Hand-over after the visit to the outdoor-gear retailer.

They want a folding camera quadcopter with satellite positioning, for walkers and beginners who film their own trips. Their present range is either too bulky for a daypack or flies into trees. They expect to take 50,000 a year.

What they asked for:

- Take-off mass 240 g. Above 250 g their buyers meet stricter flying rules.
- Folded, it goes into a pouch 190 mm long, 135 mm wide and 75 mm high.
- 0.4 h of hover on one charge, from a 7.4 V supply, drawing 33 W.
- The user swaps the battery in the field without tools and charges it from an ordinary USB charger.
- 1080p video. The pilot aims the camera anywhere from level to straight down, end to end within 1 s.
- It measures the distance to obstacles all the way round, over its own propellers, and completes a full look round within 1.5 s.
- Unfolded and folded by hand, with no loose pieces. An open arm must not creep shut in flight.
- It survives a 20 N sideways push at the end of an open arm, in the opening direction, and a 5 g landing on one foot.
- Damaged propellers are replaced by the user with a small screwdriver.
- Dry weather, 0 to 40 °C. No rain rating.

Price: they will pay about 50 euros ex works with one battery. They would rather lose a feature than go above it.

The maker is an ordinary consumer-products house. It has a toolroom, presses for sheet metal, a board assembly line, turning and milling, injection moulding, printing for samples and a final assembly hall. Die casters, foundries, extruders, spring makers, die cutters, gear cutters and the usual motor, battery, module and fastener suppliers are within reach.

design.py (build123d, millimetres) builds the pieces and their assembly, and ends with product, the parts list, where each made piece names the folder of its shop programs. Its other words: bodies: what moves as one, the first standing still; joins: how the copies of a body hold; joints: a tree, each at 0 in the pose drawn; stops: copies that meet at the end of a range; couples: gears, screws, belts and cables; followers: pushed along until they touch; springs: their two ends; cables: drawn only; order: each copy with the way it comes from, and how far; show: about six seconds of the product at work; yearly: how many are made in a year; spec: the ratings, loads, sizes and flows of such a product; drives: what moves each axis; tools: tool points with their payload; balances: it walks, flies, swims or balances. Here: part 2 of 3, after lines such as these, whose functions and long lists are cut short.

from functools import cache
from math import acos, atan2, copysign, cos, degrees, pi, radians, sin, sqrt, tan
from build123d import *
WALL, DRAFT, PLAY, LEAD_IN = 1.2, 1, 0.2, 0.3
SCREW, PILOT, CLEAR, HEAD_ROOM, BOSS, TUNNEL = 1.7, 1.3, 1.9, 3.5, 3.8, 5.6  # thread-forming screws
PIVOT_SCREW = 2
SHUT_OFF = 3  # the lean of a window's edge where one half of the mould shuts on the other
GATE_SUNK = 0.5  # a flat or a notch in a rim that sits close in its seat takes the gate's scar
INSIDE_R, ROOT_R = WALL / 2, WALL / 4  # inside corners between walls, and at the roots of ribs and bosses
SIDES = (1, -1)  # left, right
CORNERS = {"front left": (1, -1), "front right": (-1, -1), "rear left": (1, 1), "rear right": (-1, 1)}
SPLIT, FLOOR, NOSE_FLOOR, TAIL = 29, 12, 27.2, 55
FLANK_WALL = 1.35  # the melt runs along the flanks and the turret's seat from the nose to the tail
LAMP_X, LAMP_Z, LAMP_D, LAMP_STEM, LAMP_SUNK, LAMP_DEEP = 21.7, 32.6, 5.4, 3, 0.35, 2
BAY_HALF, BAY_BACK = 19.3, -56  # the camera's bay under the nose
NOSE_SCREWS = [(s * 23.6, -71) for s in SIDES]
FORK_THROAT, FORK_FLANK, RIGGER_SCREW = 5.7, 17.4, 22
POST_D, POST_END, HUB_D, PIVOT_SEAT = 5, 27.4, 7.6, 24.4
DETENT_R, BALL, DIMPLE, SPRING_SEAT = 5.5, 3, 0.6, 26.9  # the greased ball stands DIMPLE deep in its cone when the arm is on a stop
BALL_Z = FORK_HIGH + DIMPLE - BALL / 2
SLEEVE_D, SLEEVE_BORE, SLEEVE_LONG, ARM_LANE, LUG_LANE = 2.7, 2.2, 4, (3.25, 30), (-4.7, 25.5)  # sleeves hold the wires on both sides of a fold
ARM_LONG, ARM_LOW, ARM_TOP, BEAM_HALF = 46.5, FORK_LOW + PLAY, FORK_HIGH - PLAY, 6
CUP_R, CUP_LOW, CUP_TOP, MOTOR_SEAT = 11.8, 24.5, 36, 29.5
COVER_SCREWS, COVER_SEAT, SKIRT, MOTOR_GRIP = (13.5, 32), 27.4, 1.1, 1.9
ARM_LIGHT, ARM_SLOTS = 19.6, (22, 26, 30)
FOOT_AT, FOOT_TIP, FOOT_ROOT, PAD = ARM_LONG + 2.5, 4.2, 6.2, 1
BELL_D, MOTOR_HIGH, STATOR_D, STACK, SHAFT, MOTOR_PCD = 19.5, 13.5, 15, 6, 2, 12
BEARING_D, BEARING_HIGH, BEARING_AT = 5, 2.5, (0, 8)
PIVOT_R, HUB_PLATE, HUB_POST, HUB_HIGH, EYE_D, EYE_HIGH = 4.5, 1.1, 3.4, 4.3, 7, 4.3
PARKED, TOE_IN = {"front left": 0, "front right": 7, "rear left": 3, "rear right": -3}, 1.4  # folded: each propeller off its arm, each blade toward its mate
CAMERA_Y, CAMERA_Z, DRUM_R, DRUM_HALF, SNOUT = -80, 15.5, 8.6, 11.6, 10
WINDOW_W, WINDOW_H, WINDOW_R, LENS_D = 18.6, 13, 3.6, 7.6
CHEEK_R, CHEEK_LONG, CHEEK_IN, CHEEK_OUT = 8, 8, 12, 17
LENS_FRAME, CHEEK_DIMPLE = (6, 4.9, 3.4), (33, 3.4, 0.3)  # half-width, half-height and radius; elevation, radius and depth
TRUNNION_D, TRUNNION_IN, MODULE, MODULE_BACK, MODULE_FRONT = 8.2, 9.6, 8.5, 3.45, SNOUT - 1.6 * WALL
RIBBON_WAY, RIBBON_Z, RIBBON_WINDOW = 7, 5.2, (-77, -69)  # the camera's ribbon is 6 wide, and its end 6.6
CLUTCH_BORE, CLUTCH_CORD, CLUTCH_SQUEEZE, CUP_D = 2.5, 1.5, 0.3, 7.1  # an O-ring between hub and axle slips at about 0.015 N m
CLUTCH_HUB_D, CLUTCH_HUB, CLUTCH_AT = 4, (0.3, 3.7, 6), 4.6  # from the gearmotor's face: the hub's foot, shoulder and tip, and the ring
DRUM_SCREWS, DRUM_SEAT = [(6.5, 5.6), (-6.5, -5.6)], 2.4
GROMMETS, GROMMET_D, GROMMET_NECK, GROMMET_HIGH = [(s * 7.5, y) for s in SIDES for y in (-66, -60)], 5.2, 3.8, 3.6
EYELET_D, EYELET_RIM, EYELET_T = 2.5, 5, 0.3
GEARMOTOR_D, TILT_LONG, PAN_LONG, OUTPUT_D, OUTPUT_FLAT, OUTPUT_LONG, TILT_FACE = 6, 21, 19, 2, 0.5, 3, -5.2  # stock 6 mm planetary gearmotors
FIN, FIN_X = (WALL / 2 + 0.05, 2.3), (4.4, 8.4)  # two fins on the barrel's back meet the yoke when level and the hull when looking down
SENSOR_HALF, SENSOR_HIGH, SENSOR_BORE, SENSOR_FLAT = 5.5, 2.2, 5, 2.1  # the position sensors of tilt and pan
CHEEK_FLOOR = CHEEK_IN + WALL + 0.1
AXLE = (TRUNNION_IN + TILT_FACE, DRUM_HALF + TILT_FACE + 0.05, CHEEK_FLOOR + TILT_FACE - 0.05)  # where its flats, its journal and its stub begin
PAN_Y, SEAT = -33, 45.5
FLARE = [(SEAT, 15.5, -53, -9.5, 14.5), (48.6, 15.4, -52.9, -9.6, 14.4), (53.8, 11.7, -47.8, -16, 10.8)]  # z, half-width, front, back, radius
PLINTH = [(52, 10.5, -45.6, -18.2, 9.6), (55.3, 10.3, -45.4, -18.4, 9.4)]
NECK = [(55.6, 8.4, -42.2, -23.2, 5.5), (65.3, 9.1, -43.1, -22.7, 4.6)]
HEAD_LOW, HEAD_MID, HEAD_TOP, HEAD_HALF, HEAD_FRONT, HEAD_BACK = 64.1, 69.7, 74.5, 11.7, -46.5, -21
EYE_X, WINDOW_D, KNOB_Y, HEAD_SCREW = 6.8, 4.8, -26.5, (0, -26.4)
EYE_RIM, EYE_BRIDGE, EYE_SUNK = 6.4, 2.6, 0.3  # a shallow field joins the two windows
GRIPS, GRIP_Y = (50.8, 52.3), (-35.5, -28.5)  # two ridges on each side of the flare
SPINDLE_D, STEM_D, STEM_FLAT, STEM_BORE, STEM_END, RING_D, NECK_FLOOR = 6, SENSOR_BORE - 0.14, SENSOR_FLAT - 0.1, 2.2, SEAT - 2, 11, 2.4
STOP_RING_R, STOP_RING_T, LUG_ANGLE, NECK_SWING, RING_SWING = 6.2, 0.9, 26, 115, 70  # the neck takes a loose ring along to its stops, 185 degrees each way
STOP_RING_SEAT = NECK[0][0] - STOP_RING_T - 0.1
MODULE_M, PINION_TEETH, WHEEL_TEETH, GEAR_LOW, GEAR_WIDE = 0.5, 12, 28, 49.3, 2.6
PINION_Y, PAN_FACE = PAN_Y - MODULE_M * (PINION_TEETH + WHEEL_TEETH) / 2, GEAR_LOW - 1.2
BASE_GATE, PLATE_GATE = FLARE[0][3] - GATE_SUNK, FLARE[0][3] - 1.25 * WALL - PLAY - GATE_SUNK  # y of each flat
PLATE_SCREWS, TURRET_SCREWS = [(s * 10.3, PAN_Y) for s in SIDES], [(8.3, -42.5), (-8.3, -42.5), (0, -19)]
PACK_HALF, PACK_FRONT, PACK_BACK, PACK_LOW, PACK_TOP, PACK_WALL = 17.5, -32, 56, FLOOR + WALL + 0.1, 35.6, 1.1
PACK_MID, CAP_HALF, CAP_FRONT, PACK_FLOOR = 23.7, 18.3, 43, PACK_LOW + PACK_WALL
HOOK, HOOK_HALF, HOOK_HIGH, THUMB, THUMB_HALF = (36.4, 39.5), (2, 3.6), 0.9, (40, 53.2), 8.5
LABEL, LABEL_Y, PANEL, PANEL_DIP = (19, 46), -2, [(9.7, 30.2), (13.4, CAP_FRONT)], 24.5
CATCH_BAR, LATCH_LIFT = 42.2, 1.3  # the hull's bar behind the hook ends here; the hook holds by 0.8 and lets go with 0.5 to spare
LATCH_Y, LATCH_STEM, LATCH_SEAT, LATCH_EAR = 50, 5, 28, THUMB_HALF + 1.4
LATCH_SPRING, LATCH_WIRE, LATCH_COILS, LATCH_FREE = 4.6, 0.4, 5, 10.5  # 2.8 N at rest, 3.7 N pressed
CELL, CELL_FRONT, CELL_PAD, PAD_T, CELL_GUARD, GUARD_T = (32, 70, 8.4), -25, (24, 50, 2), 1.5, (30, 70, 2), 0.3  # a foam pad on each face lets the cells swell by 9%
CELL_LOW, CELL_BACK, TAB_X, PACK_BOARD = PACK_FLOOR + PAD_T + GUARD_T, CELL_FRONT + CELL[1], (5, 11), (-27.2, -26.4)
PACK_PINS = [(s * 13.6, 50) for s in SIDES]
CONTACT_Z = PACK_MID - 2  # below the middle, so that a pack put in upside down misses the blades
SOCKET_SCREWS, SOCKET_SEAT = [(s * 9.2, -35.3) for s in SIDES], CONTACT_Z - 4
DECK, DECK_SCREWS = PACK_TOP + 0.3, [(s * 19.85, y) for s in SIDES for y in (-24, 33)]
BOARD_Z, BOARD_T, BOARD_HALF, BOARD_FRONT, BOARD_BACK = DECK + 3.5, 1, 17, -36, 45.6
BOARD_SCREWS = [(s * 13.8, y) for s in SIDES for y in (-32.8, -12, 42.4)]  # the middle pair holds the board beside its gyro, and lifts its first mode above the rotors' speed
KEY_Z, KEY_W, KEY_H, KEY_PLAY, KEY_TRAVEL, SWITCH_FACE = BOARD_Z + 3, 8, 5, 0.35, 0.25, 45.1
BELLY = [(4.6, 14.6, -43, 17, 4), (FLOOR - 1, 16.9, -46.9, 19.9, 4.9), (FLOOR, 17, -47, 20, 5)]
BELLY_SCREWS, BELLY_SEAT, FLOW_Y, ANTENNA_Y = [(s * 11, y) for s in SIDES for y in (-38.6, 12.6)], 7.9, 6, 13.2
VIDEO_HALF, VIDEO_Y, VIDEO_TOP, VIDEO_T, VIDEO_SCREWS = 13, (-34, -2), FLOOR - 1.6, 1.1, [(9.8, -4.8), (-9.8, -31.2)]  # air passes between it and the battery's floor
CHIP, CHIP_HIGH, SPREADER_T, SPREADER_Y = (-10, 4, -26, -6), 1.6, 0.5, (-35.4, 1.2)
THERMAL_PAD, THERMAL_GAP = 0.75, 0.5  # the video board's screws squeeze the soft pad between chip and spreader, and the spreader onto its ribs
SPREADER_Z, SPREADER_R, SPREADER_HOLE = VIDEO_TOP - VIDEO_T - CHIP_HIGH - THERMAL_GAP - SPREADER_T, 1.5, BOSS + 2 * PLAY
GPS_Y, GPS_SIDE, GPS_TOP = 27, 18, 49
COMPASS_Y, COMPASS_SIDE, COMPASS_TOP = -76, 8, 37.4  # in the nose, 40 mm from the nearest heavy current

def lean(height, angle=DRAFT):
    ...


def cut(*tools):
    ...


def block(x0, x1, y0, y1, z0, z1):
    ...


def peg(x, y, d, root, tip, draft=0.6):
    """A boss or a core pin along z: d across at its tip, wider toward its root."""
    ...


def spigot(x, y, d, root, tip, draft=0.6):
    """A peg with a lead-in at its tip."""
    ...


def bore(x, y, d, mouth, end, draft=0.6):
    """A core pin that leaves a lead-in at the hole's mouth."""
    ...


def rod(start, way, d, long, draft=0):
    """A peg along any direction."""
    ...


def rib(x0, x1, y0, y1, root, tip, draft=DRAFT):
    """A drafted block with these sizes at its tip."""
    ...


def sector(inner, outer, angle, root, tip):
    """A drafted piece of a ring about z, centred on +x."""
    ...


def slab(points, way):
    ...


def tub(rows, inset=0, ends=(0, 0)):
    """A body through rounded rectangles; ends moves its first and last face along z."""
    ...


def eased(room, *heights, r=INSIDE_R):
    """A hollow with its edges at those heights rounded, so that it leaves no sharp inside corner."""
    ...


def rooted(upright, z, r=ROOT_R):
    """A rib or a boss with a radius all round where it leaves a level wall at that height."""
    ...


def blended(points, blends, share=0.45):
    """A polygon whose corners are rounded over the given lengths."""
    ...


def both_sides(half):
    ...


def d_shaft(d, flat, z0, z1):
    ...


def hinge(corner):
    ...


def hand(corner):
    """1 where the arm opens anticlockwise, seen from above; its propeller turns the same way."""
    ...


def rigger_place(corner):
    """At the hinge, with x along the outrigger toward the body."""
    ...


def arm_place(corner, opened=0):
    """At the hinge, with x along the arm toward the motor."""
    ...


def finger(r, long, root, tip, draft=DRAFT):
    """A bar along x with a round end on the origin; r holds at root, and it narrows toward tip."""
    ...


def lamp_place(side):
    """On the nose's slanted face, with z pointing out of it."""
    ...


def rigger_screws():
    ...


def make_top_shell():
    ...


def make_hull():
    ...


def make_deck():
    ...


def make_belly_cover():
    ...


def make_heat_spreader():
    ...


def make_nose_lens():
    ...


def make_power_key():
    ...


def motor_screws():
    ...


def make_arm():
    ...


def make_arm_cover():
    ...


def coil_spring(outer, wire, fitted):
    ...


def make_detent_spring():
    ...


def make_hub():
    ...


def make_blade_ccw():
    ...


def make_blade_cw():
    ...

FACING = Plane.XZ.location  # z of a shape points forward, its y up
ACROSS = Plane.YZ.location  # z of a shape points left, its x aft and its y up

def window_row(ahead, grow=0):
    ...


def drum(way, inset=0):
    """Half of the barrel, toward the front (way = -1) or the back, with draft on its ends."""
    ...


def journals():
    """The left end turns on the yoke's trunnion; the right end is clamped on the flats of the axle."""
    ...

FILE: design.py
def ribbon_slot():
    return FACING * rib(-RIBBON_WAY / 2, RIBBON_WAY / 2, RIBBON_Z - 0.6, RIBBON_Z + 0.6, -DRUM_R, -3)


def screw_pockets(grow=0):
    """Room for the heads of the barrel's screws, open toward its rim."""
    return [FACING * Pos(x, z) * Rot(0, 0, copysign(90, z)) * finger(HEAD_ROOM / 2 + 0.1 + grow, 5, -DRUM_R - 1, grow - DRUM_SEAT, 0.7) for x, z in DRUM_SCREWS]


def make_camera_front():
    with BuildPart() as half:
        add(drum(-1))
        cut(drum(-1, WALL))
        add([FACING * peg(x, z, BOSS, SNOUT, 0) & drum(-1, WALL / 2) for x, z in DRUM_SCREWS])
        cut(FACING * tub([window_row(SNOUT - 0.7, -0.9), window_row(SNOUT + 1, -0.8)]), *journals())
        wide, high, r = LENS_FRAME
        frame = [(z, wide - g, g - high, high - g, r - g) for z, g in ((SNOUT - 0.7, 0), (SNOUT - 0.3, 0.1))]
        add(FACING * (tub(frame) - tub([(z, *row[1:]) for (z, *_), row in zip(frame, frame[::-1])], 0.7)))
        # Two walls, with a lead-in, hold the square module level
        wall = [(MODULE / 2 + 0.01, MODULE_FRONT + 0.5), (MODULE / 2 + 0.05, 5), (MODULE / 2 + 0.3, 4.6), (MODULE / 2 + 1.1, 4.6), (MODULE / 2 + 1.2, MODULE_FRONT + 0.5)]
        add([slab([(s * x, -ahead, -5) for x, ahead in wall], (0, 0, 10)) & FACING * rib(-8, 8, -4.4, 4.4, SNOUT, 4) for s in SIDES])
        cut(FACING * peg(0, 0, LENS_D + 0.1, SNOUT - 3, SNOUT, 0), *[FACING * peg(x, z, PILOT, 0, 4.2) for x, z in DRUM_SCREWS])
    return half.part


def make_camera_back():
    with BuildPart() as half:
        add(drum(1))
        cut(drum(1, WALL))
        add([FACING * peg(x, z, TUNNEL, -DRUM_R, WALL - DRUM_SEAT) & drum(1, WALL / 2) for x, z in DRUM_SCREWS])
        add([FACING * peg(x, z, BOSS, -1.7, 0) for x, z in DRUM_SCREWS])
        # The ribs that clamp the camera module, the fins, and room for the gearmotor and the ribbon
        add([FACING * rib(-1.8, 1.8, s * 3.3, s * 4.4, -DRUM_R + 1.7, MODULE_BACK, 0.55) for s in SIDES])
        add([FACING * rib(s * FIN_X[0], s * FIN_X[1], *FIN, -DRUM_R + 0.8, -DRUM_R - 2) for s in SIDES])
        cut(*journals(), ribbon_slot())
        cut(rod((TILT_FACE, 0, 0), (1, 0, 0), GEARMOTOR_D + 0.6, TRUNNION_IN - TILT_FACE), rod((TILT_FACE, 0, 0), (-1, 0, 0), CUP_D + 0.1, TRUNNION_IN + TILT_FACE))
        cut(*screw_pockets())
        cut(*[FACING * peg(x, z, CLEAR, -DRUM_SEAT, 0, 0) for x, z in DRUM_SCREWS])
    return half.part


def make_bezel():
    with BuildPart() as bezel:
        add(tub([window_row(0), window_row(0.6), window_row(1, -0.25)]))
        cut(tub([window_row(0, -1.1), window_row(1, -1)]))
    return bezel.part


def cheek(x0, x1, r, draft=0):
    """An oblong across the craft, round about the tilt axis at its front; r holds at x0."""
    with BuildPart() as piece:
        with BuildSketch(Plane.YZ.offset(x0)):
            with Locations((CHEEK_LONG / 2, 0)):
                SlotCenterToCenter(CHEEK_LONG, 2 * r)
        extrude(amount=x1 - x0, taper=draft)
    return piece.part


def cheek_cores(side):
    """The hollow of a cheek, its bore, and a window that passes the leads' plugs. The left one keeps a collar for the gearmotor, the right one ribs for the sensor."""
    outside, floor, collar = side * CHEEK_OUT, side * CHEEK_FLOOR, CHEEK_OUT - 1.4
    hollow = cheek(outside, floor, CHEEK_R - WALL, DRAFT)
    window = ACROSS * rib(DRUM_R + 0.2, DRUM_R + 4.6, 0.8, 3.9, outside, side * (CHEEK_IN - PLAY), 0.5)
    if side > 0:
        return [hollow - ACROSS * peg(0, 0, TRUNNION_D, floor, collar), ACROSS * bore(0, 0, GEARMOTOR_D + 0.06, collar, TRUNNION_IN, 0.5), window]
    ribs = [ACROSS * rib(0.5, 4.5, s * (SENSOR_HALF + 0.1), s * CHEEK_R, floor, floor - 1.6) for s in SIDES]
    return [hollow.cut(*ribs), ACROSS * peg(0, 0, TRUNNION_D + 0.15, floor, PLAY - CHEEK_IN, 0), window]


def make_yoke():
    with BuildPart() as yoke:
        add([cheek(s * (CHEEK_IN - 0.1), s * CHEEK_OUT, CHEEK_R) for s in SIDES])
        cut(slab([(x, -10, z) for x, z in both_sides([(CHEEK_IN + 0.1, -10), (CHEEK_IN - 0.1, 0), (CHEEK_IN + 0.1, 10)])], (0, 30, 0)))
        add(rod((CHEEK_IN + 0.5, 0, 0), (-1, 0, 0), TRUNNION_D, CHEEK_IN + 0.5 - TRUNNION_IN))
        elevation, r, deep = CHEEK_DIMPLE
        cut(*[Rot(-elevation, 0, 0) * Pos(s * (CHEEK_IN + CHEEK_OUT) / 2, deep - CHEEK_R - r, 0) * Rot(0, 0, 90) * Solid.make_sphere(r) for s in SIDES])
        # The bridge that hangs on the grommets
        with BuildSketch(Plane.XY.offset(-WALL / 2)):
            with Locations((0, (DRUM_R + 0.8 + BAY_BACK - 0.8 - CAMERA_Y) / 2)):
                RectangleRounded(2 * CHEEK_IN + 1, BAY_BACK - 1.6 - CAMERA_Y - DRUM_R, 1)
            with Locations(*[(x, y - CAMERA_Y) for x, y in GROMMETS]):
                Circle(GROMMET_NECK / 2, mode=Mode.SUBTRACT)
        extrude(amount=WALL)
        add([rib(-CHEEK_IN - 0.4, CHEEK_IN + 0.4, DRUM_R + 1, DRUM_R + 2, 0, -2.5), rib(-0.5, 0.5, DRUM_R + 1.5, BAY_BACK - 1.5 - CAMERA_Y, 0, -2.5)])
        add([rib(s * (CHEEK_IN - 1), s * (CHEEK_IN + 0.3), DRUM_R + 1.5, BAY_BACK - 2 - CAMERA_Y, 0, -2.4) for s in SIDES])
        for s in SIDES:
            for tool in cheek_cores(s):
                cut(tool)
    return yoke.part


def make_cheek_cap():
    with BuildPart() as cap:
        with BuildSketch():
            SlotCenterToCenter(CHEEK_LONG, 2 * CHEEK_R - 0.8)
        extrude(amount=WALL)
        chamfer(cap.edges().group_by(Axis.Z)[-1], 0.5)
        with BuildSketch():
            SlotCenterToCenter(CHEEK_LONG, 2 * (CHEEK_R - WALL) - 0.15)
            SlotCenterToCenter(CHEEK_LONG, 2 * (CHEEK_R - WALL) - 2.05, mode=Mode.SUBTRACT)
        extrude(amount=-1)
        add(peg(-CHEEK_LONG / 2, 0, 1.8, 0, TILT_FACE + TILT_LONG + 0.05 - CHEEK_OUT))  # the gearmotor's end, or the axle's, stops on it
    return cap.part


# Hub and axle stand on the gearmotor's face, with z along its shaft
def make_clutch_hub():
    foot, shoulder, tip = CLUTCH_HUB
    with BuildPart() as hub:
        add(peg(0, 0, CLUTCH_HUB_D, foot, shoulder))
        add(spigot(0, 0, CLUTCH_BORE + 0.1, shoulder, tip, 0))
        cut(d_shaft(OUTPUT_D - 0.04, OUTPUT_FLAT - 0.02, 0, OUTPUT_LONG))
    return hub.part


def make_tilt_axle():
    """A cup for the clutch's ring, two flats for the barrel, a journal, and a stub for the sensor."""
    flats, journal, stub = AXLE
    with BuildPart() as axle:
        add(peg(0, 0, CUP_D, 0.4, flats, 0))
        add(peg(0, 0, TRUNNION_D, flats, journal, 0) & block(-5, 5, -CUP_D / 2, CUP_D / 2, flats, journal))
        add(peg(0, 0, TRUNNION_D, journal, stub, 0))
        add(spigot(0, 0, SENSOR_BORE - 0.08, stub, TILT_LONG + 2 * TILT_FACE, 0) - block(-4, 4, SENSOR_FLAT - 0.04, 4, stub, TILT_LONG))
        floor = CLUTCH_AT + 0.6 * CLUTCH_CORD
        cut(bore(0, 0, CLUTCH_BORE + 0.1 + 2 * (CLUTCH_CORD - CLUTCH_SQUEEZE), 0.4, floor, 0), peg(0, 0, CLUTCH_BORE + 0.6, floor, stub - 1.2), peg(0, 0, 2, stub - 1.2, stub + 1.2))
    return axle.part


# ---------------------------------------------------------------- Turret
def turret_room(inset):
    return tub(FLARE, inset * 1.25, (0, -inset)) + tub(PLINTH, inset, (-1, -inset))


def gate_flat(y, half, low):
    """Takes a rim back to y, from its underside at low."""
    return rib(-half, half, y, y + 2, low + 5, low)


def make_turret_base():
    plate = SEAT + WALL
    with BuildPart() as base:
        add(tub(FLARE))
        add(tub(PLINTH))
        (z0, wide, *_), (z1, narrow, *_) = FLARE[1:]
        flank = lambda z: wide + (narrow - wide) * (z - z0) / (z1 - z0)
        add([rib(s * (flank(z) - 0.3), s * (flank(z) + 0.45), *GRIP_Y, z - 0.9, z, 3) for s in SIDES for z in GRIPS])
        cut(eased(turret_room(WALL), FLARE[1][0], PLINTH[1][0] - WALL), gate_flat(BASE_GATE, 6, SEAT))
        # Journal, the stop ring's seat with the sector in which its lug swings, and screw bosses
        seat, top = STOP_RING_SEAT, PLINTH[1][0]
        add([peg(0, PAN_Y, SPINDLE_D + 2.6, top - 0.5, GEAR_LOW + GEAR_WIDE + 0.3), peg(0, PAN_Y, 2 * STOP_RING_R + 7, top - 0.5, seat - 1.1) & turret_room(WALL / 2)])
        cut(peg(0, PAN_Y, 2 * (STOP_RING_R + PLAY), top, seat), Pos(0, PAN_Y) * Rot(0, 0, 90) * sector(STOP_RING_R - 1, STOP_RING_R + 1.8, 2 * RING_SWING + LUG_ANGLE, top, seat))
        add([peg(x, y, BOSS, PLINTH[1][0], plate) & turret_room(WALL / 2) for x, y in PLATE_SCREWS + TURRET_SCREWS])
        cut(peg(0, PAN_Y, SPINDLE_D + 0.2, GEAR_LOW, seat, 0.5), *[peg(x, y, PILOT, plate, plate + 4.4) for x, y in PLATE_SCREWS + TURRET_SCREWS])
    return base.part


def make_stop_ring():
    """The neck's thrust washer. One lug runs in the base's sector, the other in the neck's groove."""
    with BuildPart() as ring:
        add(peg(0, 0, 2 * STOP_RING_R, 0, STOP_RING_T, 0))
        add(Rot(0, 0, 90) * sector(STOP_RING_R - 1, STOP_RING_R + 1.6, LUG_ANGLE, 0, STOP_RING_T - 0.1))
        add(Rot(0, 0, -90) * sector(STOP_RING_R - 1.6, STOP_RING_R - 0.1, LUG_ANGLE, STOP_RING_T, STOP_RING_T + 1))
        cut(peg(0, 0, SPINDLE_D + 0.25, 0, STOP_RING_T, 0), block(STOP_RING_R - GATE_SUNK, STOP_RING_R, -STOP_RING_R, STOP_RING_R, 0, STOP_RING_T))
    return ring.part


def make_gear_plate():
    with BuildPart() as plate:
        add(tub([(z, *FLARE[0][1:]) for z in (SEAT, SEAT + WALL)], 1.25 * WALL + PLAY))
        add([peg(0, PINION_Y, GEARMOTOR_D + 2.2, SEAT + 0.6, z) for z in (GEAR_LOW - PLAY, SEAT - 4)])
        add([rib(s * (SENSOR_HALF + 0.1), s * (SENSOR_HALF + 1.1), PAN_Y - 1, PAN_Y + 5, SEAT + WALL, SEAT + WALL + 1.6) for s in SIDES])
        cut(bore(0, PINION_Y, GEARMOTOR_D + 0.1, SEAT - 4, PAN_FACE, 0.5), peg(0, PAN_Y, STEM_D + 0.18, SEAT, SEAT + WALL, 0))
        cut(peg(0, PINION_Y, OUTPUT_D + 1.4, PAN_FACE, GEAR_LOW, 0), gate_flat(PLATE_GATE, 6, SEAT))
        cut(*[peg(x, y, CLEAR, SEAT, SEAT + WALL, 0) for x, y in PLATE_SCREWS + TURRET_SCREWS], block(-2.9, 2.9, PAN_Y + 6.5, PAN_Y + 9.8, SEAT, SEAT + WALL))
    return plate.part


def head_rows(low=HEAD_LOW, top=HEAD_TOP):
    return [(z, HEAD_HALF - g, HEAD_FRONT + g, HEAD_BACK - g, 2.4 - g) for z, g in ((low, lean(HEAD_MID - low)), (HEAD_MID, 0), (top, lean(top - HEAD_MID, 2)))]


def head_room(inset):
    low, _, top = head_rows()
    return tub([(low[0], *head_rows()[1][1:]), top], inset + 0.05, (0, -inset))


def make_turret_neck():
    low, shoulder = NECK[0][0], GEAR_LOW + GEAR_WIDE
    with BuildPart() as neck:
        add(tub(NECK))
        add(tub([(z, *head_rows()[1][1:]) for z in (HEAD_LOW, HEAD_LOW + WALL)], WALL + 0.2))
        cut(tub(NECK, WALL + 0.2, (NECK_FLOOR, 0)))
        for s in SIDES:  # arched scoops in the flanks
            arch = [(-38, low - 1), (-27, low - 1), (-29.5, HEAD_LOW - 2.2), (-33.5, HEAD_LOW - 2.2)]
            cut(Solid.make_loft([blended([(s * (NECK[0][1] + lean(z - low, 4.1) + g), y, z) for y, z in arch], [0, 0, 1.5, 1.8]) for g in (-0.4, 1)], ruled=True))
        # Spindle, screw tunnel and the ribs behind the rangefinder
        add([peg(0, PAN_Y, SPINDLE_D, low, shoulder), peg(*HEAD_SCREW, TUNNEL, low + 0.6, HEAD_MID - 2)])
        add(Pos(0, PAN_Y) * spigot(0, 0, STEM_D, shoulder, STEM_END, 0.5) - slab([(-4, PAN_Y + y, z) for y, z in ((STEM_FLAT, STEM_END), (4, STEM_END), (4, shoulder), (STEM_FLAT + 0.08, shoulder))], (8, 0, 0)))
        add([rib(s * 8.4, s * 9.6, HEAD_FRONT + 7.1, HEAD_FRONT + 9.6, HEAD_LOW + 0.6, HEAD_MID + 1) for s in SIDES])
        cut(peg(0, PAN_Y, STEM_BORE, low + NECK_FLOOR, STEM_END, 0.5), peg(*HEAD_SCREW, HEAD_ROOM - 0.1, low, HEAD_MID - 2 - WALL))
        cut(peg(*HEAD_SCREW, CLEAR, HEAD_MID - 4, HEAD_MID - 2, 0), peg(0, PAN_Y, STEM_BORE - 0.1, STEM_END, STEM_END + LEAD_IN, 40))  # the lead leaves over a broken edge
        cut(Pos(0, PAN_Y) * Rot(0, 0, -90) * sector(STOP_RING_R - 1.8, STOP_RING_R + 0.1, 2 * NECK_SWING + LUG_ANGLE, low, low + 1.2))
    return neck.part


def window_pins():
    pins = [rod((s * EYE_X, HEAD_FRONT - 1, HEAD_MID), (0, 1, 0), d, deep) for s in SIDES for d, deep in ((WINDOW_D, 2.6), (EYE_RIM, 1 + EYE_SUNK))]
    return [block(-EYE_X, EYE_X, HEAD_FRONT - 1, HEAD_FRONT + EYE_SUNK, HEAD_MID - EYE_BRIDGE / 2, HEAD_MID + EYE_BRIDGE / 2).fuse(*pins)]


def make_turret_head():
    with BuildPart() as head:
        add(tub(head_rows()))
        fillet(head.edges().group_by(Axis.Z)[-1], 1.6)
        for s in SIDES:  # the knobs on the flanks
            add(rod((s * (HEAD_HALF - 0.6), KNOB_Y, HEAD_MID), (s, 0, 0), 5.6, 1.5, 12))
            add(rod((s * HEAD_HALF, KNOB_Y, HEAD_MID), (s, 0, 0), 3, 1.5, 12))
        cut(head_room(WALL), *window_pins())
        cut(rib(-2, 2, HEAD_FRONT + WALL + 0.2 - GATE_SUNK, HEAD_FRONT + 2 * WALL, HEAD_LOW, HEAD_LOW + WALL + PLAY))  # takes the scar of the neck's gate
        add(peg(*HEAD_SCREW, BOSS, HEAD_TOP - 0.6, HEAD_MID - 2))
        cut(peg(*HEAD_SCREW, PILOT, HEAD_MID - 2, HEAD_TOP - WALL - 0.2))
    return head.part


def gear_outline(teeth, shift, phase):
    """Involute teeth, 20 degrees, with 0.16 of backlash in the pair."""
    pitch, pressure = MODULE_M * teeth / 2, radians(20)
    base, tip, root = pitch * cos(pressure), pitch + MODULE_M * (1 + shift), pitch - MODULE_M * (1.25 - shift)
    involute = lambda r: tan(acos(min(base / r, 1))) - acos(min(base / r, 1))
    half = lambda r: (MODULE_M * (pi / 2 + 2 * shift * tan(pressure)) - 0.08) / (2 * pitch) + involute(pitch) - involute(r)
    polar = lambda r, a: Vector(r * cos(a), r * sin(a))
    radii, edges = [root + (tip - root) * k / 5 for k in range(6)], []
    for a in (2 * pi * (k + phase) / teeth for k in range(teeth)):
        rising, falling = ([polar(r, a + s * half(r)) for r in radii] for s in (-1, 1))
        edges += [Edge.make_spline(rising), Edge.make_three_point_arc(rising[-1], polar(tip, a), falling[-1]), Edge.make_spline(falling[::-1]),
                  Edge.make_three_point_arc(falling[0], polar(root, a + pi / teeth), polar(root, a + 2 * pi / teeth - half(root)))]
    return Face(Wire(edges))


def make_pan_pinion():  # the flat carries its torque, and the base's ceiling keeps it on the shaft
    with BuildPart() as pinion:
        extrude(gear_outline(PINION_TEETH, 0.3, 0), GEAR_WIDE)
        cut(d_shaft(OUTPUT_D - 0.04, OUTPUT_FLAT - 0.02, 0, GEAR_WIDE))
    return pinion.part


def make_pan_wheel():  # the flat carries its torque; it lies between the spindle's shoulder and the sensor
    with BuildPart() as wheel:
        extrude(gear_outline(WHEEL_TEETH, -0.3, 0.5), GEAR_WIDE)
        cut(d_shaft(STEM_D + 0.05, STEM_FLAT + 0.04, 0, GEAR_WIDE))
    return wheel.part


# ---------------------------------------------------------------- Battery
@cache
def pack_half(face, inset=0):
    """Half of the case, from its seam to the face at that height."""
    parts = []
    for half, front in ((PACK_HALF, PACK_FRONT), (CAP_HALF, CAP_FRONT)):
        g, end = lean(face - PACK_MID), face + (inset if face < PACK_MID else -inset)
        shape = tub([(PACK_MID, half, front, PACK_BACK, 2.6), (end, half - g, front + g, PACK_BACK - g, 2.6 - g)], inset)
        parts.append(shape.fillet(2.2 - inset, shape.edges().group_by(Axis.Z)[0 if face < PACK_MID else -1]))
    return parts[0] + parts[1]


def pack_ports(face):
    """Windows for the power plug and the USB socket, from the seam toward the face at that height."""
    way = copysign(1, face - PACK_MID)
    return [rib(x - w, x + w, PACK_FRONT - 1, PACK_FRONT + 2, PACK_MID - way, z + way * h, SHUT_OFF) for x, z, w, h in ((0, CONTACT_Z, 6.15, 2.9), (11, PACK_MID, 3.9, 1.55))]


def pack_rooms(face):
    """The hollows of half the case, ahead of and behind the partition between the cells and their board"""
    front, rear = PACK_BOARD[1] + 0.12, CELL_FRONT - 0.3
    rooms = pack_half(face, PACK_WALL) - rib(-PACK_HALF, PACK_HALF, front, rear, face, PACK_MID, 0.55)
    at_partition = lambda at: front - PLAY < at.Y < rear + PLAY and abs(at.Z - PACK_MID) > PLAY
    return [room.fillet(ROOT_R, [edge for edge in room.edges() if at_partition(edge.center())]) for room in rooms.solids()]


def partition_notches(low):
    """Ways for the cells' tabs; beside them the partition stops short of the seam."""
    relief = block(-TAB_X[1] - 4, TAB_X[1] + 4, PACK_BOARD[0], CELL_FRONT + 1, PACK_MID - 0.1, PACK_MID + 0.1)
    return [relief, *[rib(s * (TAB_X[0] - 0.4), s * (TAB_X[1] + 0.4), PACK_BOARD[0], CELL_FRONT + 1, PACK_MID, low) for s in SIDES]]


def board_ribs(face):
    """Four ribs ahead of the board: they and the partition take the plugs' push and pull."""
    return [rib(x - 0.5, x + 0.5, PACK_FRONT, PACK_BOARD[0] - 0.12, face, face + copysign(5, PACK_MID - face)) & pack_half(face, PACK_WALL / 2) for x in (-12, -4, 4, 12)]


def latch_plan(grow=0):
    """The thumb's button, with the hook's tongue ahead of it."""
    with BuildSketch() as plan:
        with Locations((0, sum(THUMB) / 2)):
            RectangleRounded(2 * (THUMB_HALF + grow), THUMB[1] - THUMB[0] + 2 * grow, 2.5 + grow)
        Polygon(*both_sides([(HOOK_HALF[0] + grow, HOOK[0] - grow), (HOOK_HALF[1] + grow, HOOK[1]), (HOOK_HALF[1] + grow, THUMB[0] + 1)]), align=None)
    return plan.sketch


def make_battery_base():
    with BuildPart() as case:
        add(pack_half(PACK_LOW))
        cut(*pack_rooms(PACK_LOW))
        cut(*pack_ports(PACK_LOW))
        extrude(Pos(0, 0, PACK_LOW) * latch_plan(PLAY), PACK_WALL, mode=Mode.SUBTRACT)
        with BuildSketch(Plane.XY.offset(PACK_LOW)):  # the label's field, and the dip round the latch's flared panel
            with Locations((0, LABEL_Y)):
                RectangleRounded(*LABEL, 1)
            Polygon(*both_sides([(PANEL[0][0] + 1, PANEL_DIP), (PANEL[1][0] + 1.3, HOOK[0]), (PANEL[1][0] + 1.3, CAP_FRONT)]), align=None)
            Polygon(*both_sides(PANEL), align=None, mode=Mode.SUBTRACT)
        extrude(amount=0.18, mode=Mode.SUBTRACT)
        # The board's slot, a rim that carries the cell guard over the latch, and the pins that locate the lid
        cut(*partition_notches(CELL_LOW + CELL[2] / 2 - 2))
        add(board_ribs(PACK_LOW))
        outer, inner, low, top = THUMB_HALF + 1.7, THUMB_HALF + 0.7, PACK_LOW + 0.6, CELL_LOW - GUARD_T
        add(rooted(rib(-outer, outer, HOOK[0] - 2, CELL_BACK, low, top) - rib(-inner, inner, HOOK[0] - 1, CELL_BACK + 1, top, low), PACK_FLOOR))
        add([rooted(peg(x, y, 3.4, PACK_LOW + 0.6, PACK_MID), PACK_FLOOR) for x, y in PACK_PINS])
        add([spigot(x, y, 1.5, PACK_MID, PACK_MID + 2, 0) for x, y in PACK_PINS])
    return case.part


def make_battery_lid():
    with BuildPart() as case:
        add(pack_half(PACK_TOP))
        cut(*pack_rooms(PACK_TOP))
        cut(*pack_ports(PACK_TOP))
        # The board's slot, the wall behind the cells, and the tube that guides the latch and ends its travel
        cut(*partition_notches(CELL_LOW + 1.5 * CELL[2] + 2))
        add(board_ribs(PACK_TOP))
        add(rooted(rib(-10, 10, CELL_BACK + 0.4, CELL_BACK + 1.4, PACK_TOP - 0.6, CELL_LOW + 1, 0.55), PACK_TOP - PACK_WALL))
        add(rooted(peg(0, LATCH_Y, LATCH_STEM + 2.3, PACK_TOP - 0.6, PACK_FLOOR + LATCH_LIFT, 0.55), PACK_TOP - PACK_WALL))
        cut(bore(0, LATCH_Y, LATCH_STEM + 0.05, PACK_FLOOR + LATCH_LIFT, PACK_TOP - PACK_WALL, 0.55))
        add([rooted(peg(x, y, 3.5, PACK_TOP - 0.6, PACK_MID), PACK_TOP - PACK_WALL) for x, y in PACK_PINS])
        cut(*[peg(x, y, 1.55, PACK_MID, PACK_TOP - 2) for x, y in PACK_PINS])
    return case.part

def make_battery_latch():
    with BuildPart() as latch:
        extrude(Pos(0, 0, PACK_LOW) * latch_plan(), PACK_WALL)
        tip = PACK_LOW - HOOK_HIGH
        ramp = slab([(-THUMB_HALF, y, z) for y, z in ((HOOK[0], PACK_LOW), (HOOK[1] - 0.6, tip), (HOOK[1], tip), (HOOK[1], PACK_LOW))], (2 * THUMB_HALF, 0, 0))
        add(ramp & extrude(Pos(0, 0, tip) * latch_plan(), HOOK_HIGH, mode=Mode.PRIVATE))
        # Ears that rest on the case's floor, and a cross-shaped stem with a pilot for the spring
        add([rib(s * (THUMB_HALF - 1.4), s * LATCH_EAR, CELL_BACK + 2, THUMB[1] - 2.5, PACK_FLOOR, PACK_FLOOR + 1) for s in SIDES])
        cross = [rib(-a, a, LATCH_Y - b, LATCH_Y + b, PACK_FLOOR, LATCH_SEAT + 2, 0.55) for a, b in ((0.55, 3), (3, 0.55))]
        stem = spigot(0, LATCH_Y, LATCH_STEM, PACK_FLOOR, LATCH_SEAT, 0.55) + spigot(0, LATCH_Y, LATCH_SPRING - 2 * LATCH_WIRE - 0.15, LATCH_SEAT, LATCH_SEAT + 1.6)
        add((cross[0] + cross[1]) & stem)
    return latch.part


def make_latch_spring():
    return coil_spring(LATCH_SPRING, LATCH_WIRE, PACK_TOP - PACK_WALL - LATCH_SEAT)


def make_cell_guard():  # a stiff film between the lower cell and the latch
    with BuildPart() as guard:
        with BuildSketch():
            RectangleRounded(*CELL_GUARD)
        extrude(amount=GUARD_T)
    return guard.part


def make_main_board():
    with BuildPart() as board:
        with BuildSketch():
            with Locations((0, (BOARD_FRONT + BOARD_BACK) / 2)):
                RectangleRounded(2 * BOARD_HALF, BOARD_BACK - BOARD_FRONT, 2)
            with Locations(*BOARD_SCREWS):
                Circle(1, mode=Mode.SUBTRACT)
        extrude(amount=BOARD_T)
    return board.part


# ---------------------------------------------------------------- Bought parts
def made_of(*solids, less=()):
    with BuildPart() as part:
        for solid in solids:
            add(solid)
        for solid in less:
            cut(solid)
    return part.part


def pan_screw(d, long, head, high, point=True):
    """A pan head with a cross recess; thread-forming screws end in a point."""
    tip = [(0.09 * d, -long), (d / 2, 0.8 * d - long)] if point else [(d / 2 - 0.2, -long), (d / 2, 0.2 - long)]
    with BuildPart() as screw:
        with BuildSketch(Plane.XZ):
            Polygon((0, -long), *tip, (d / 2, 0), (head / 2, 0), (head / 2, 0.55 * high), (0.35 * head, high), (0, high), align=None)
        revolve(axis=Axis.Z)
        with BuildSketch(Plane.XY.offset(high)):
            Rectangle(d, 0.25 * d)
            Rectangle(0.25 * d, d)
        extrude(amount=-0.6 * high, mode=Mode.SUBTRACT)
    return screw.part


def tapping_screw(long, d=SCREW):
    return pan_screw(d, long, 1.88 * d, 0.83 * d)


def round_about(count, shape):
    return [Rot(0, 0, 360 * k / count) * shape for k in range(count)]


def make_motor_stator():
    """Base, bearing tube and the nine-tooth stack of a 1506 outrunner."""
    low = 4.1
    tooth = block(3.5, 7, -0.65, 0.65, low, low + STACK) + ((peg(0, 0, STATOR_D, low, low + STACK, 0) & block(6.8, 8, -2, 2, low, low + STACK)))
    return made_of(peg(0, 0, 17, 0, 2.2, 0), peg(0, 0, 6.4, 0, BEARING_AT[1] + BEARING_HIGH, 0), peg(0, 0, 8, low, low + STACK, 0), round_about(9, tooth),
                   less=[peg(0, 0, 4, 0, 11, 0), *[peg(0, 0, BEARING_D, z, z + BEARING_HIGH, 0) for z in BEARING_AT], *round_about(3, peg(MOTOR_PCD / 2, 0, 2, 0, 2.2, 0))])


def make_motor_winding():
    coil = block(4.3, 6.7, -1.45, 1.45, 3, 11.2)
    coil = coil.fillet(0.9, coil.edges().filter_by(Axis.X)) - block(3, 8, -0.65, 0.65, 4.1, 4.1 + STACK)
    return made_of(peg(0, 0, 10, 2.9, 3.5, 0) - peg(0, 0, 8.2, 2, 4, 0), round_about(9, coil))


def make_motor_bearing():
    return made_of(peg(0, 0, BEARING_D, 0, BEARING_HIGH, 0), less=[peg(0, 0, SHAFT + 0.04, 0, BEARING_HIGH, 0)])


def make_motor_bell():
    """The bell with its twelve magnets, shaft and retaining clip."""
    ceiling = MOTOR_HIGH - 1.8
    with BuildPart() as bell:
        add(peg(0, 0, BELL_D, 2.8, MOTOR_HIGH, 0))
        chamfer(bell.edges().group_by(Axis.Z)[-1], 0.9)
        cut(peg(0, 0, BELL_D - 1.6, 2.8, ceiling, 0))
        add(round_about(12, block(STATOR_D / 2 + 0.25, BELL_D / 2 - 0.7, -1.6, 1.6, 3.8, 10.4)))
        add([peg(0, 0, SHAFT, -1, MOTOR_HIGH + HUB_PLATE - 0.2, 0), peg(0, 0, 3.2, BEARING_AT[1] + BEARING_HIGH + 0.05, ceiling, 0), peg(0, 0, 3.6, -0.45, -0.05, 0)])
        cut(*[peg(0, s * PIVOT_R, 1.6, ceiling, MOTOR_HIGH, 0) for s in SIDES], *[Rot(0, 0, a) * peg(6.3, 0, 2.8, ceiling, MOTOR_HIGH, 0) for a in (-25, 25, 155, 205)])
    return bell.part


def make_gearmotor(long):
    return made_of(peg(0, 0, GEARMOTOR_D, -long, 0, 0), less=[peg(0, 0, OUTPUT_D + 0.1, -2, 0, 0)])


def make_gearmotor_shaft():
    return made_of(peg(0, 0, OUTPUT_D, -2, 0.2, 0), d_shaft(OUTPUT_D, OUTPUT_FLAT, 0.2, OUTPUT_LONG))


def make_sensor():
    case = peg(0, 0, 2 * SENSOR_HALF, 0, SENSOR_HIGH, 0) + block(-SENSOR_HALF, SENSOR_HALF, 0, 6, 0, SENSOR_HIGH)
    return made_of(case, less=[peg(0, 0, 7.3, 0, SENSOR_HIGH, 0), peg(0, 0, 8.3, 0.6, 1.6, 0)])


def make_sensor_rotor():  # it floats by 0.3 in its case, more than the shaft does in its bearings
    return made_of(peg(0, 0, 7, 0, SENSOR_HIGH, 0), peg(0, 0, 8, 0.65, 1.55, 0), less=[d_shaft(SENSOR_BORE, SENSOR_FLAT, 0, SENSOR_HIGH)])


def make_rangefinder():
    """Emitter and receiver on their board; z = 0 is the head's front face."""
    barrels = [peg(s * EYE_X, 0, d, -6, z, 0) for s in SIDES for d, z in ((WINDOW_D + 0.8, -WALL - 0.2), (WINDOW_D - 0.15, 0.1))]
    return made_of(block(-9.8, 9.8, -4.3, 3.5, -7, -6), block(-2.5, 2.5, -2.5, 2.5, -6, -5), *barrels, less=[peg(s * EYE_X, 0, 3.6, -0.7, 0.1, 0) for s in SIDES])


def make_lens(d):
    """A glass with a raised centre, on z = 0."""
    with BuildPart() as glass:
        with BuildSketch(Plane.XZ):
            with BuildLine():
                Polyline((0, 0.8), (0, 0), (d / 2, 0), (d / 2, 0.3), (0.34 * d, 0.3))
                TangentArc((0, 0.8), (0.34 * d, 0.3), tangent=(1, 0))
            make_face()
        revolve(axis=Axis.Z)
    return glass.part


def make_camera_module():
    return made_of(block(-MODULE / 2, MODULE / 2, -MODULE / 2, MODULE / 2, MODULE_BACK, MODULE_FRONT), peg(0, 0, LENS_D, 4, SNOUT + 0.2, 0), less=[peg(0, 0, LENS_D - 1.4, SNOUT - 0.4, SNOUT + 0.2, 0)])


def make_grommet():
    half = GROMMET_HIGH / 2
    return made_of(peg(0, 0, GROMMET_NECK, -half, half, 0), *[peg(0, 0, GROMMET_D - 0.6, s * WALL / 2, s * half, 14) for s in SIDES], less=[peg(0, 0, EYELET_D, -half, half, 0)])


def make_eyelet():
    return made_of(peg(0, 0, EYELET_D, 0, GROMMET_HIGH, 0), peg(0, 0, EYELET_RIM, -EYELET_T, 0, 0), less=[peg(0, 0, CLEAR, -EYELET_T, GROMMET_HIGH, 0)])


def make_wire_sleeve():
    return made_of(rod((-SLEEVE_LONG / 2, 0, 0), (1, 0, 0), SLEEVE_D, SLEEVE_LONG), less=[rod((-SLEEVE_LONG / 2, 0, 0), (1, 0, 0), SLEEVE_BORE, SLEEVE_LONG)])


def make_retaining_ring():
    """A push-on ring; its teeth lean away from z = 0 and bite the stem."""
    with BuildPart() as ring:
        with BuildSketch(Plane.XZ):
            Polygon((RING_D / 2, 0), (4, 0), (STEM_D / 2 - 0.02, -0.8), (STEM_D / 2 - 0.02, -1.15), (4.1, -0.25), (RING_D / 2, -0.25), align=None)
        revolve(axis=Axis.Z)
    return ring.part


def make_led():
    return made_of(block(-1.75, 1.75, -1.75, 1.75, -1.6, -0.8), block(-1.4, 1.4, -1.4, 1.4, -0.8, 0))


def make_cell():
    w, long, t = CELL
    with BuildPart() as cell:
        add(block(-w / 2, w / 2, 0, long, 0, t))
        fillet(cell.edges().filter_by(Axis.Y), 2)
        add([block(s * TAB_X[0], s * TAB_X[1], PACK_BOARD[1] - CELL_FRONT, 0, t / 2 - 1.5, t / 2 + 1.5) for s in SIDES])
    return cell.part


def make_cell_pad():
    with BuildPart() as pad:
        with BuildSketch():
            RectangleRounded(*CELL_PAD)
        extrude(amount=PAD_T)
    return pad.part


def blades_of_socket(*rows):
    """The two blades, or their slots; rows: how far aft of the pack's front, and how much larger than the blade."""
    ring = lambda x, y, g: Wire.make_polygon([(x + a * (0.4 + g), PACK_FRONT + y, CONTACT_Z + b * (1.5 + g)) for a, b in ((-1, -1), (1, -1), (1, 1), (-1, 1))])
    return [Solid.make_loft([ring(s * 3, *row) for row in rows], ruled=True) for s in SIDES]


def make_battery_board():
    face = PACK_BOARD[0]
    return made_of(block(-15, 15, *PACK_BOARD, PACK_FLOOR + ROOT_R, PACK_TOP - PACK_WALL - ROOT_R), block(-6, 6, PACK_FRONT + 0.1, face, CONTACT_Z - 2.75, CONTACT_Z + 2.75),
                   block(7.25, 14.75, PACK_FRONT + 0.3, face, PACK_MID - 1.4, PACK_MID + 1.4), block(-13, -8, face - 1, face, 20, 27),
                   less=[*blades_of_socket((0, 0.7), (0.9, 0.02), (4.3, 0.02)), block(7.55, 14.45, PACK_FRONT, face - 1, PACK_MID - 0.95, PACK_MID + 0.95)])


def make_battery_socket():
    return made_of(block(-6.5, 6.5, -38, PACK_FRONT - 0.4, SOCKET_SEAT, CONTACT_Z + 3.5), block(-11.5, 11.5, -37.8, -32.8, SOCKET_SEAT, SOCKET_SEAT + WALL), *blades_of_socket((-0.5, 0), (3.2, 0), (4, -0.28)),
                   less=[peg(x, y, CLEAR, SOCKET_SEAT, SOCKET_SEAT + WALL, 0) for x, y in SOCKET_SCREWS])


def make_video_board():
    return made_of(block(-VIDEO_HALF, VIDEO_HALF, *VIDEO_Y, -VIDEO_T, 0), block(*CHIP, -VIDEO_T - CHIP_HIGH, -VIDEO_T), block(5.5, 11.5, -18, -10, -2, -VIDEO_T),
                   block(-7, 7, VIDEO_Y[0], VIDEO_Y[0] + 3, -2.9, -VIDEO_T), less=[peg(x, y, CLEAR, -VIDEO_T, 0, 0) for x, y in VIDEO_SCREWS])


def make_compass():
    half = COMPASS_SIDE / 2
    return made_of(block(-half, half, -half, half, -0.8, 0), block(-1.5, 1.5, -2.5, 0.5, -1.7, -0.8))


def make_flow_camera():
    return made_of(block(-4, 4, -4, 4, 0, 3.4), peg(0, 0, 5, -1, 0, 0), less=[peg(0, 0, 2.4, -1, -0.6, 0)])


def make_video_antenna():
    return made_of(block(-7.5, 7.5, -2, 2, 0, 0.6))


def make_gps_module():
    half = GPS_SIDE / 2
    return made_of(block(-half, half, -half, half, -3, 0), block(-half, half, -half - 3, half, -3.8, -3), block(-6, 6, -6, 7, -5.2, -3.8), block(-4, 4, -half - 3, -half, -3, -1))


def make_power_switch():
    return made_of(block(-3, 3, -3.6, 0, 0, 4), less=[rod((0, 0, KEY_Z - BOARD_Z - BOARD_T), (0, -1, 0), 2.1, 1.5 + KEY_TRAVEL)])


if __name__ == "__main__":
    DOWN = Rot(180, 0, 0)
    arms = {c: arm_place(c) for c in CORNERS}
    motors = {c: arms[c] * Pos(ARM_LONG, 0, MOTOR_SEAT) for c in CORNERS}
    rotors = {c: motors[c] * Rot(0, 0, 180 + PARKED[c]) for c in CORNERS}
    pivots = {c: [rotors[c] * Pos(0, s * PIVOT_R, MOTOR_HIGH + HUB_PLATE + 0.1) * Rot(0, 0, -s * TOE_IN) for s in SIDES] for c in CORNERS}
    camera = Pos(0, CAMERA_Y, CAMERA_Z)
    tilt_drive = camera * Pos(TILT_FACE, 0, 0) * Plane((0, 0, 0), x_dir=(0, 0, 1), z_dir=(-1, 0, 0)).location
    pan_drive = Pos(0, PINION_Y, PAN_FACE)
    tilt_sensor = camera * Plane((-CHEEK_FLOOR, 0, 0), x_dir=(0, 0, 1), z_dir=(-1, 0, 0)).location
    head_face = Pos(0, HEAD_FRONT, HEAD_MID) * FACING
    key_place = Plane((0, SWITCH_FACE, KEY_Z), x_dir=(0, 0, 1), z_dir=(0, 1, 0)).location
    lenses = [lamp_place(s) for s in SIDES] + [arms[c] * Pos(ARM_LIGHT + 0.6, 0, ARM_LOW - LAMP_SUNK) * DOWN for c in CORNERS]

    arm, arm_cover, hub, lens, led, cap = make_arm(), make_arm_cover(), make_hub(), make_nose_lens(), make_led(), make_cheek_cap()
    blade_ccw, blade_cw, spring, ball = make_blade_ccw(), make_blade_cw(), make_detent_spring(), Solid.make_sphere(BALL / 2)
    stator, winding, bearing, bell = make_motor_stator(), make_motor_winding(), make_motor_bearing(), make_motor_bell()
    gearmotor_shaft, grommet, eyelet, sleeve, cell = make_gearmotor_shaft(), make_grommet(), make_eyelet(), make_wire_sleeve(), make_cell()
    short_screw, screw, long_screw, pivot_screw = tapping_screw(4.5), tapping_screw(5), tapping_screw(6), tapping_screw(8, PIVOT_SCREW)
    yoke_screw, motor_screw, blade_screw = tapping_screw(8), pan_screw(2, 4, 4, 1.6, False), pan_screw(1.6, 6, 4.5, 0.8, False)
    foot_pad, laser_lens, cell_pad, sensor, sensor_rotor = peg(0, 0, 4.2, 0, -PAD, 21), make_lens(3.6), make_cell_pad(), make_sensor(), make_sensor_rotor()

    assembly = Compound(children=[
        Location() * make_hull(),  # Hull-1
        Location() * make_top_shell(),  # Top shell-1
        Location() * make_deck(),  # Deck-1
        Location() * make_belly_cover(),  # Belly cover-1
        *[place * lens for place in lenses],  # Light lens
        *[place * Pos(0, 0, -LAMP_DEEP) * led for place in lenses],  # Light
        Pos(0, 0, BOARD_Z) * make_main_board(),  # Main board-1
        Pos(0, SWITCH_FACE, BOARD_Z + BOARD_T) * make_power_switch(),  # Power switch-1
        key_place * peg(0, 0, 2.04, -1.5, 4.6, 0),  # Switch stem-1
        key_place * Pos(0, 0, 1.2) * make_power_key(),  # Power key-1
        Pos(0, GPS_Y, GPS_TOP) * make_gps_module(),  # Satellite module-1
        Pos(0, COMPASS_Y, COMPASS_TOP) * make_compass(),  # Compass-1
        Pos(0, 0, VIDEO_TOP) * make_video_board(),  # Video board-1
        Pos(0, 0, SPREADER_Z + SPREADER_T) * block(*CHIP, 0, THERMAL_PAD),  # Thermal pad-1
        Pos(0, 0, SPREADER_Z) * make_heat_spreader(),  # Heat spreader-1
        Pos(0, FLOW_Y, BELLY[0][0] + WALL) * make_flow_camera(),  # Flow camera-1
        Pos(0, ANTENNA_Y, BELLY[0][0] + WALL) * make_video_antenna(),  # Video antenna-1
        Location() * make_battery_socket(),  # Battery socket-1
        Location() * make_battery_base(),  # Battery base-1
        Location() * make_battery_lid(),  # Battery lid-1
        Location() * make_battery_board(),  # Battery board-1
        Location() * make_battery_latch(),  # Battery latch-1
        Pos(0, LATCH_Y, LATCH_SEAT) * make_latch_spring(),  # Latch spring-1
        Pos(0, (CELL_FRONT + CELL_BACK) / 2, CELL_LOW - GUARD_T) * make_cell_guard(),  # Cell guard-1
        *[Pos(0, 7, z) * cell_pad for z in (PACK_FLOOR, CELL_LOW + 2 * CELL[2])],  # Cell pad
        *[Pos(0, CELL_FRONT, CELL_LOW + k * CELL[2]) * cell for k in range(2)],  # Cell
        *[arms[c] * arm for c in CORNERS],  # Arm
        *[arms[c] * arm_cover for c in CORNERS],  # Arm cover
        *[arms[c] * Pos(FOOT_AT, 0, PAD) * foot_pad for c in CORNERS],  # Foot pad
        *[arms[c] * Pos(-DETENT_R, 0, SPRING_SEAT) * spring for c in CORNERS],  # Detent spring
        *[arms[c] * Pos(-DETENT_R, 0, BALL_Z) * ball for c in CORNERS],  # Detent ball
        *[motors[c] * stator for c in CORNERS],  # Motor stator
        *[motors[c] * winding for c in CORNERS],  # Motor winding
        *[motors[c] * Pos(0, 0, z) * bearing for c in CORNERS for z in BEARING_AT],  # Motor bearing
        *[rotors[c] * bell for c in CORNERS],  # Motor bell
        *[rotors[c] * Pos(0, 0, MOTOR_HIGH) * hub for c in CORNERS],  # Propeller hub
        *[place * blade_cw for c in CORNERS if hand(c) < 0 for place in pivots[c]],  # Blade CW
        *[place * blade_ccw for c in CORNERS if hand(c) > 0 for place in pivots[c]],  # Blade CCW
        *[place * Pos(0, 0, HUB_HIGH - HUB_PLATE - 0.1) * blade_screw for c in CORNERS for place in pivots[c]],  # Blade screw
        *[arms[c] * Pos(x, y, MOTOR_SEAT - MOTOR_GRIP) * DOWN * motor_screw for c in CORNERS for x, y in motor_screws()],  # Motor screw
        *[arms[c] * Pos(x, 0, COVER_SEAT) * DOWN * screw for c in CORNERS for x in COVER_SCREWS],  # Cover screw
        *[Pos(*hinge(c), PIVOT_SEAT) * DOWN * pivot_screw for c in CORNERS],  # Pivot screw
        *[place(c) * Pos(x, hand(c) * y, z) * sleeve for place, x, (y, z) in ((arm_place, COVER_SCREWS[0], ARM_LANE), (rigger_place, RIGGER_SCREW, LUG_LANE)) for c in CORNERS],  # Wire sleeve
        camera * make_yoke(),  # Camera yoke-1
        *[camera * Plane((s * CHEEK_OUT, CHEEK_LONG / 2, 0), x_dir=(0, 1, 0), z_dir=(s, 0, 0)).location * cap for s in SIDES],  # Cheek cap
        camera * make_camera_front(),  # Camera front-1
        camera * make_camera_back(),  # Camera back-1
        camera * FACING * Pos(0, 0, SNOUT) * make_bezel(),  # Camera bezel-1
        camera * FACING * make_camera_module(),  # Camera module-1
        camera * FACING * Pos(0, 0, SNOUT - 0.4) * make_lens(LENS_D - 1.4),  # Camera lens-1
        tilt_drive * make_gearmotor(TILT_LONG),  # Tilt motor-1
        tilt_drive * gearmotor_shaft,  # Tilt motor shaft-1
        tilt_drive * make_clutch_hub(),  # Clutch hub-1
        tilt_drive * Pos(0, 0, CLUTCH_AT) * Solid.make_torus((CLUTCH_BORE + CLUTCH_CORD) / 2, CLUTCH_CORD / 2),  # Clutch ring-1
        tilt_drive * make_tilt_axle(),  # Tilt axle-1
        tilt_sensor * sensor,  # Tilt sensor-1
        tilt_sensor * sensor_rotor,  # Tilt sensor rotor-1
        *[camera * FACING * Pos(x, z, -DRUM_SEAT) * DOWN * long_screw for x, z in DRUM_SCREWS],  # Camera screw
        *[Pos(x, y, CAMERA_Z) * grommet for x, y in GROMMETS],  # Grommet
        *[Pos(x, y, CAMERA_Z - GROMMET_HIGH / 2) * eyelet for x, y in GROMMETS],  # Eyelet
        *[Pos(x, y, CAMERA_Z - GROMMET_HIGH / 2 - EYELET_T) * DOWN * yoke_screw for x, y in GROMMETS],  # Yoke screw
        Location() * make_turret_base(),  # Turret base-1
        Location() * make_gear_plate(),  # Gear plate-1
        Pos(0, PAN_Y, STOP_RING_SEAT) * make_stop_ring(),  # Stop ring-1
        Location() * make_turret_neck(),  # Turret neck-1
        Location() * make_turret_head(),  # Turret head-1
        head_face * make_rangefinder(),  # Rangefinder-1
        *[head_face * Pos(s * EYE_X, 0, -0.7) * laser_lens for s in SIDES],  # Rangefinder lens
        pan_drive * make_gearmotor(PAN_LONG),  # Pan motor-1
        pan_drive * gearmotor_shaft,  # Pan motor shaft-1
        Pos(0, PINION_Y, GEAR_LOW) * make_pan_pinion(),  # Pan pinion-1
        Pos(0, PAN_Y, GEAR_LOW) * make_pan_wheel(),  # Pan wheel-1
        Pos(0, PAN_Y, SEAT + WALL) * sensor,  # Pan sensor-1
        Pos(0, PAN_Y, SEAT + WALL) * sensor_rotor,  # Pan sensor rotor-1
        Pos(0, PAN_Y, SEAT - 0.1) * make_retaining_ring(),  # Retaining ring-1
        Pos(*HEAD_SCREW, HEAD_MID - 2 - WALL) * DOWN * screw,  # Head screw-1
        *[Pos(x, y, SEAT) * DOWN * screw for x, y in PLATE_SCREWS],  # Plate screw
        *[Pos(x, y, SEAT - FLANK_WALL) * DOWN * long_screw for x, y in TURRET_SCREWS],  # Turret screw
        *[Pos(x, y, z - WALL) * DOWN * long_screw for places, z in ((rigger_screws(), SPLIT), (NOSE_SCREWS, SPLIT + 1)) for x, y in places],  # Shell screw
        *[Pos(x, y, DECK + WALL) * screw for x, y in DECK_SCREWS],  # Deck screw
        *[Pos(x, y, SOCKET_SEAT + WALL) * screw for x, y in SOCKET_SCREWS],  # Socket screw
        *[Pos(x, y, BOARD_Z + BOARD_T) * short_screw for x, y in BOARD_SCREWS],  # Board screw
        *[Pos(x, y, VIDEO_TOP) * short_screw for x, y in VIDEO_SCREWS],  # Video screw
        *[Pos(x, y, BELLY_SEAT) * DOWN * screw for x, y in BELLY_SCREWS],  # Belly screw
    ])

# ---------------------------------------------------------------- The product
ORANGE, BLACK = "#f2662b plastic", "#1c1c1e plastic"
MOTOR = "brushless outrunner motor 1506 1700 KV, 7.4 V 30 W"
TILT_MOTOR, PAN_MOTOR = "DC gear motor 6 mm, planetary 700:1, 3 V 0.1 W", "DC gear motor 6 mm, planetary 136:1, 3 V 0.1 W"
SENSOR, SWITCH = "hollow-shaft rotary position sensor 10 k, endless, two wipers that read all 360 degrees, 5 mm D bore", "side-push tact switch 6 mm, 12 V 50 mA"
TILT_SENSOR = "hollow-shaft rotary position sensor 10 k, one wiper, 5 mm D bore"
LASER, CAMERA = "laser time-of-flight rangefinder module 3.3 V 0.2 W, class 1", "camera module 1080p 3.3 V 0.4 W, with a ribbon 6 x 0.15 x 90"


def moulded(folder, finish, material="ABS"):
    return {"folder": folder, "material": material, "finish": finish}


def bought(name, grams, finish, material, **more):
    return {"bought": name, "grams": grams, "finish": finish, "material": material, **more}


def tapped(d, pitch, places, top, bottom):
    return [{"male": False, "d": d, "pitch": pitch, "from": [x, y, top], "to": [x, y, bottom]} for x, y in places]


def copies(name, *numbers):
    return [f"{name}-{n}" for n in numbers]


def of_corner(name, k, each):
    return copies(name, *range(k * each + 1, (k + 1) * each + 1))


def all_of(name, count):
    return of_corner(name, 0, count)


pieces = {
    "Hull": moulded("hull", ORANGE),
    "Top shell": moulded("top_shell", ORANGE),
    "Deck": moulded("deck", ORANGE),
    "Belly cover": moulded("belly_cover", ORANGE),
    "Light lens": moulded("nose_lens", "#e9e9ec plastic", "PC"),
    "Power key": moulded("power_key", ORANGE),
    "Battery base": moulded("battery_base", ORANGE),
    "Battery lid": moulded("battery_lid", ORANGE),
    "Battery latch": moulded("battery_latch", ORANGE),
    "Arm": moulded("arm", ORANGE),
    "Arm cover": moulded("arm_cover", ORANGE),
    "Propeller hub": moulded("hub", BLACK, "PA6-GF30"),
    "Blade CW": moulded("blade_cw", "#2a2a2c plastic", "PA6-GF30"),
    "Blade CCW": moulded("blade_ccw", "#2a2a2c plastic", "PA6-GF30"),
    "Camera yoke": moulded("yoke", BLACK),
    "Cheek cap": moulded("cheek_cap", BLACK),
    "Camera front": moulded("camera_front", BLACK),
    "Camera back": moulded("camera_back", BLACK),
    "Camera bezel": moulded("bezel", "#55565a plastic"),
    "Clutch hub": moulded("clutch_hub", "white plastic", "acetal (POM)"),
    "Tilt axle": moulded("tilt_axle", BLACK, "acetal (POM)"),
    "Stop ring": moulded("stop_ring", BLACK, "acetal (POM)"),
    "Turret base": moulded("turret_base", "#303134 plastic"),
    "Gear plate": moulded("gear_plate", BLACK),
    "Turret neck": moulded("turret_neck", BLACK),
    "Turret head": moulded("turret_head", "#303134 plastic"),
    "Pan pinion": moulded("pan_pinion", "white plastic", "PA6"),
    "Pan wheel": moulded("pan_wheel", "white plastic", "acetal (POM)"),
    "Detent spring": {"folder": "detent_spring", "material": "spring steel", "finish": "steel"},
    "Cell pad": {"folder": "cell_pad", "material": "foam", "finish": "black foam"},
    "Latch spring": {"folder": "latch_spring", "material": "spring steel", "finish": "steel"},
    "Cell guard": {"folder": "cell_guard", "material": "PC", "finish": "black plastic"},
    "Heat spreader": {"folder": "heat_spreader", "material": "aluminium 1050-H14", "finish": "black anodised aluminium"},
    "Main board": {"folder": "main_board", "material": "FR4", "finish": "blue plastic"},
    "Light": bought("white LED 2835 on a carrier, 3 V 20 mA", 0.05, "white plastic", "FR4"),
    "Power switch": bought(SWITCH, 0.2, "steel", "PA6"),
    "Switch stem": bought(SWITCH, 0.03, "black plastic", "PA6"),
    "Satellite module": bought("GPS and GLONASS receiver module with 18 mm patch antenna and shield, 3.3 V 0.15 W", 5.8, "#c9a98a plastic", "ceramic"),
    "Compass": bought("three-axis compass module QMC5883L, 3.3 V 1 mA", 0.2, "green plastic", "FR4"),
    "Thermal pad": bought("silicone thermal pad 14 x 20 x 0.75, Shore 00 30, 3 W/m K", 0.53, "grey rubber", "silicone"),
    "Video board": bought("5 GHz Wi-Fi video encoder module, 7.4 V 1.5 W", 4, "green plastic", "FR4"),
    "Flow camera": bought("optical-flow camera module 3.3 V 0.1 W", 0.5, "black plastic", "PC"),
    "Video antenna": bought("5 GHz printed dipole antenna module, self-adhesive", 0.08, "green plastic", "FR4"),
    "Battery socket": bought("two-blade battery connector 20 A, with tapered tips", 1.3, "black plastic", "PA6"),
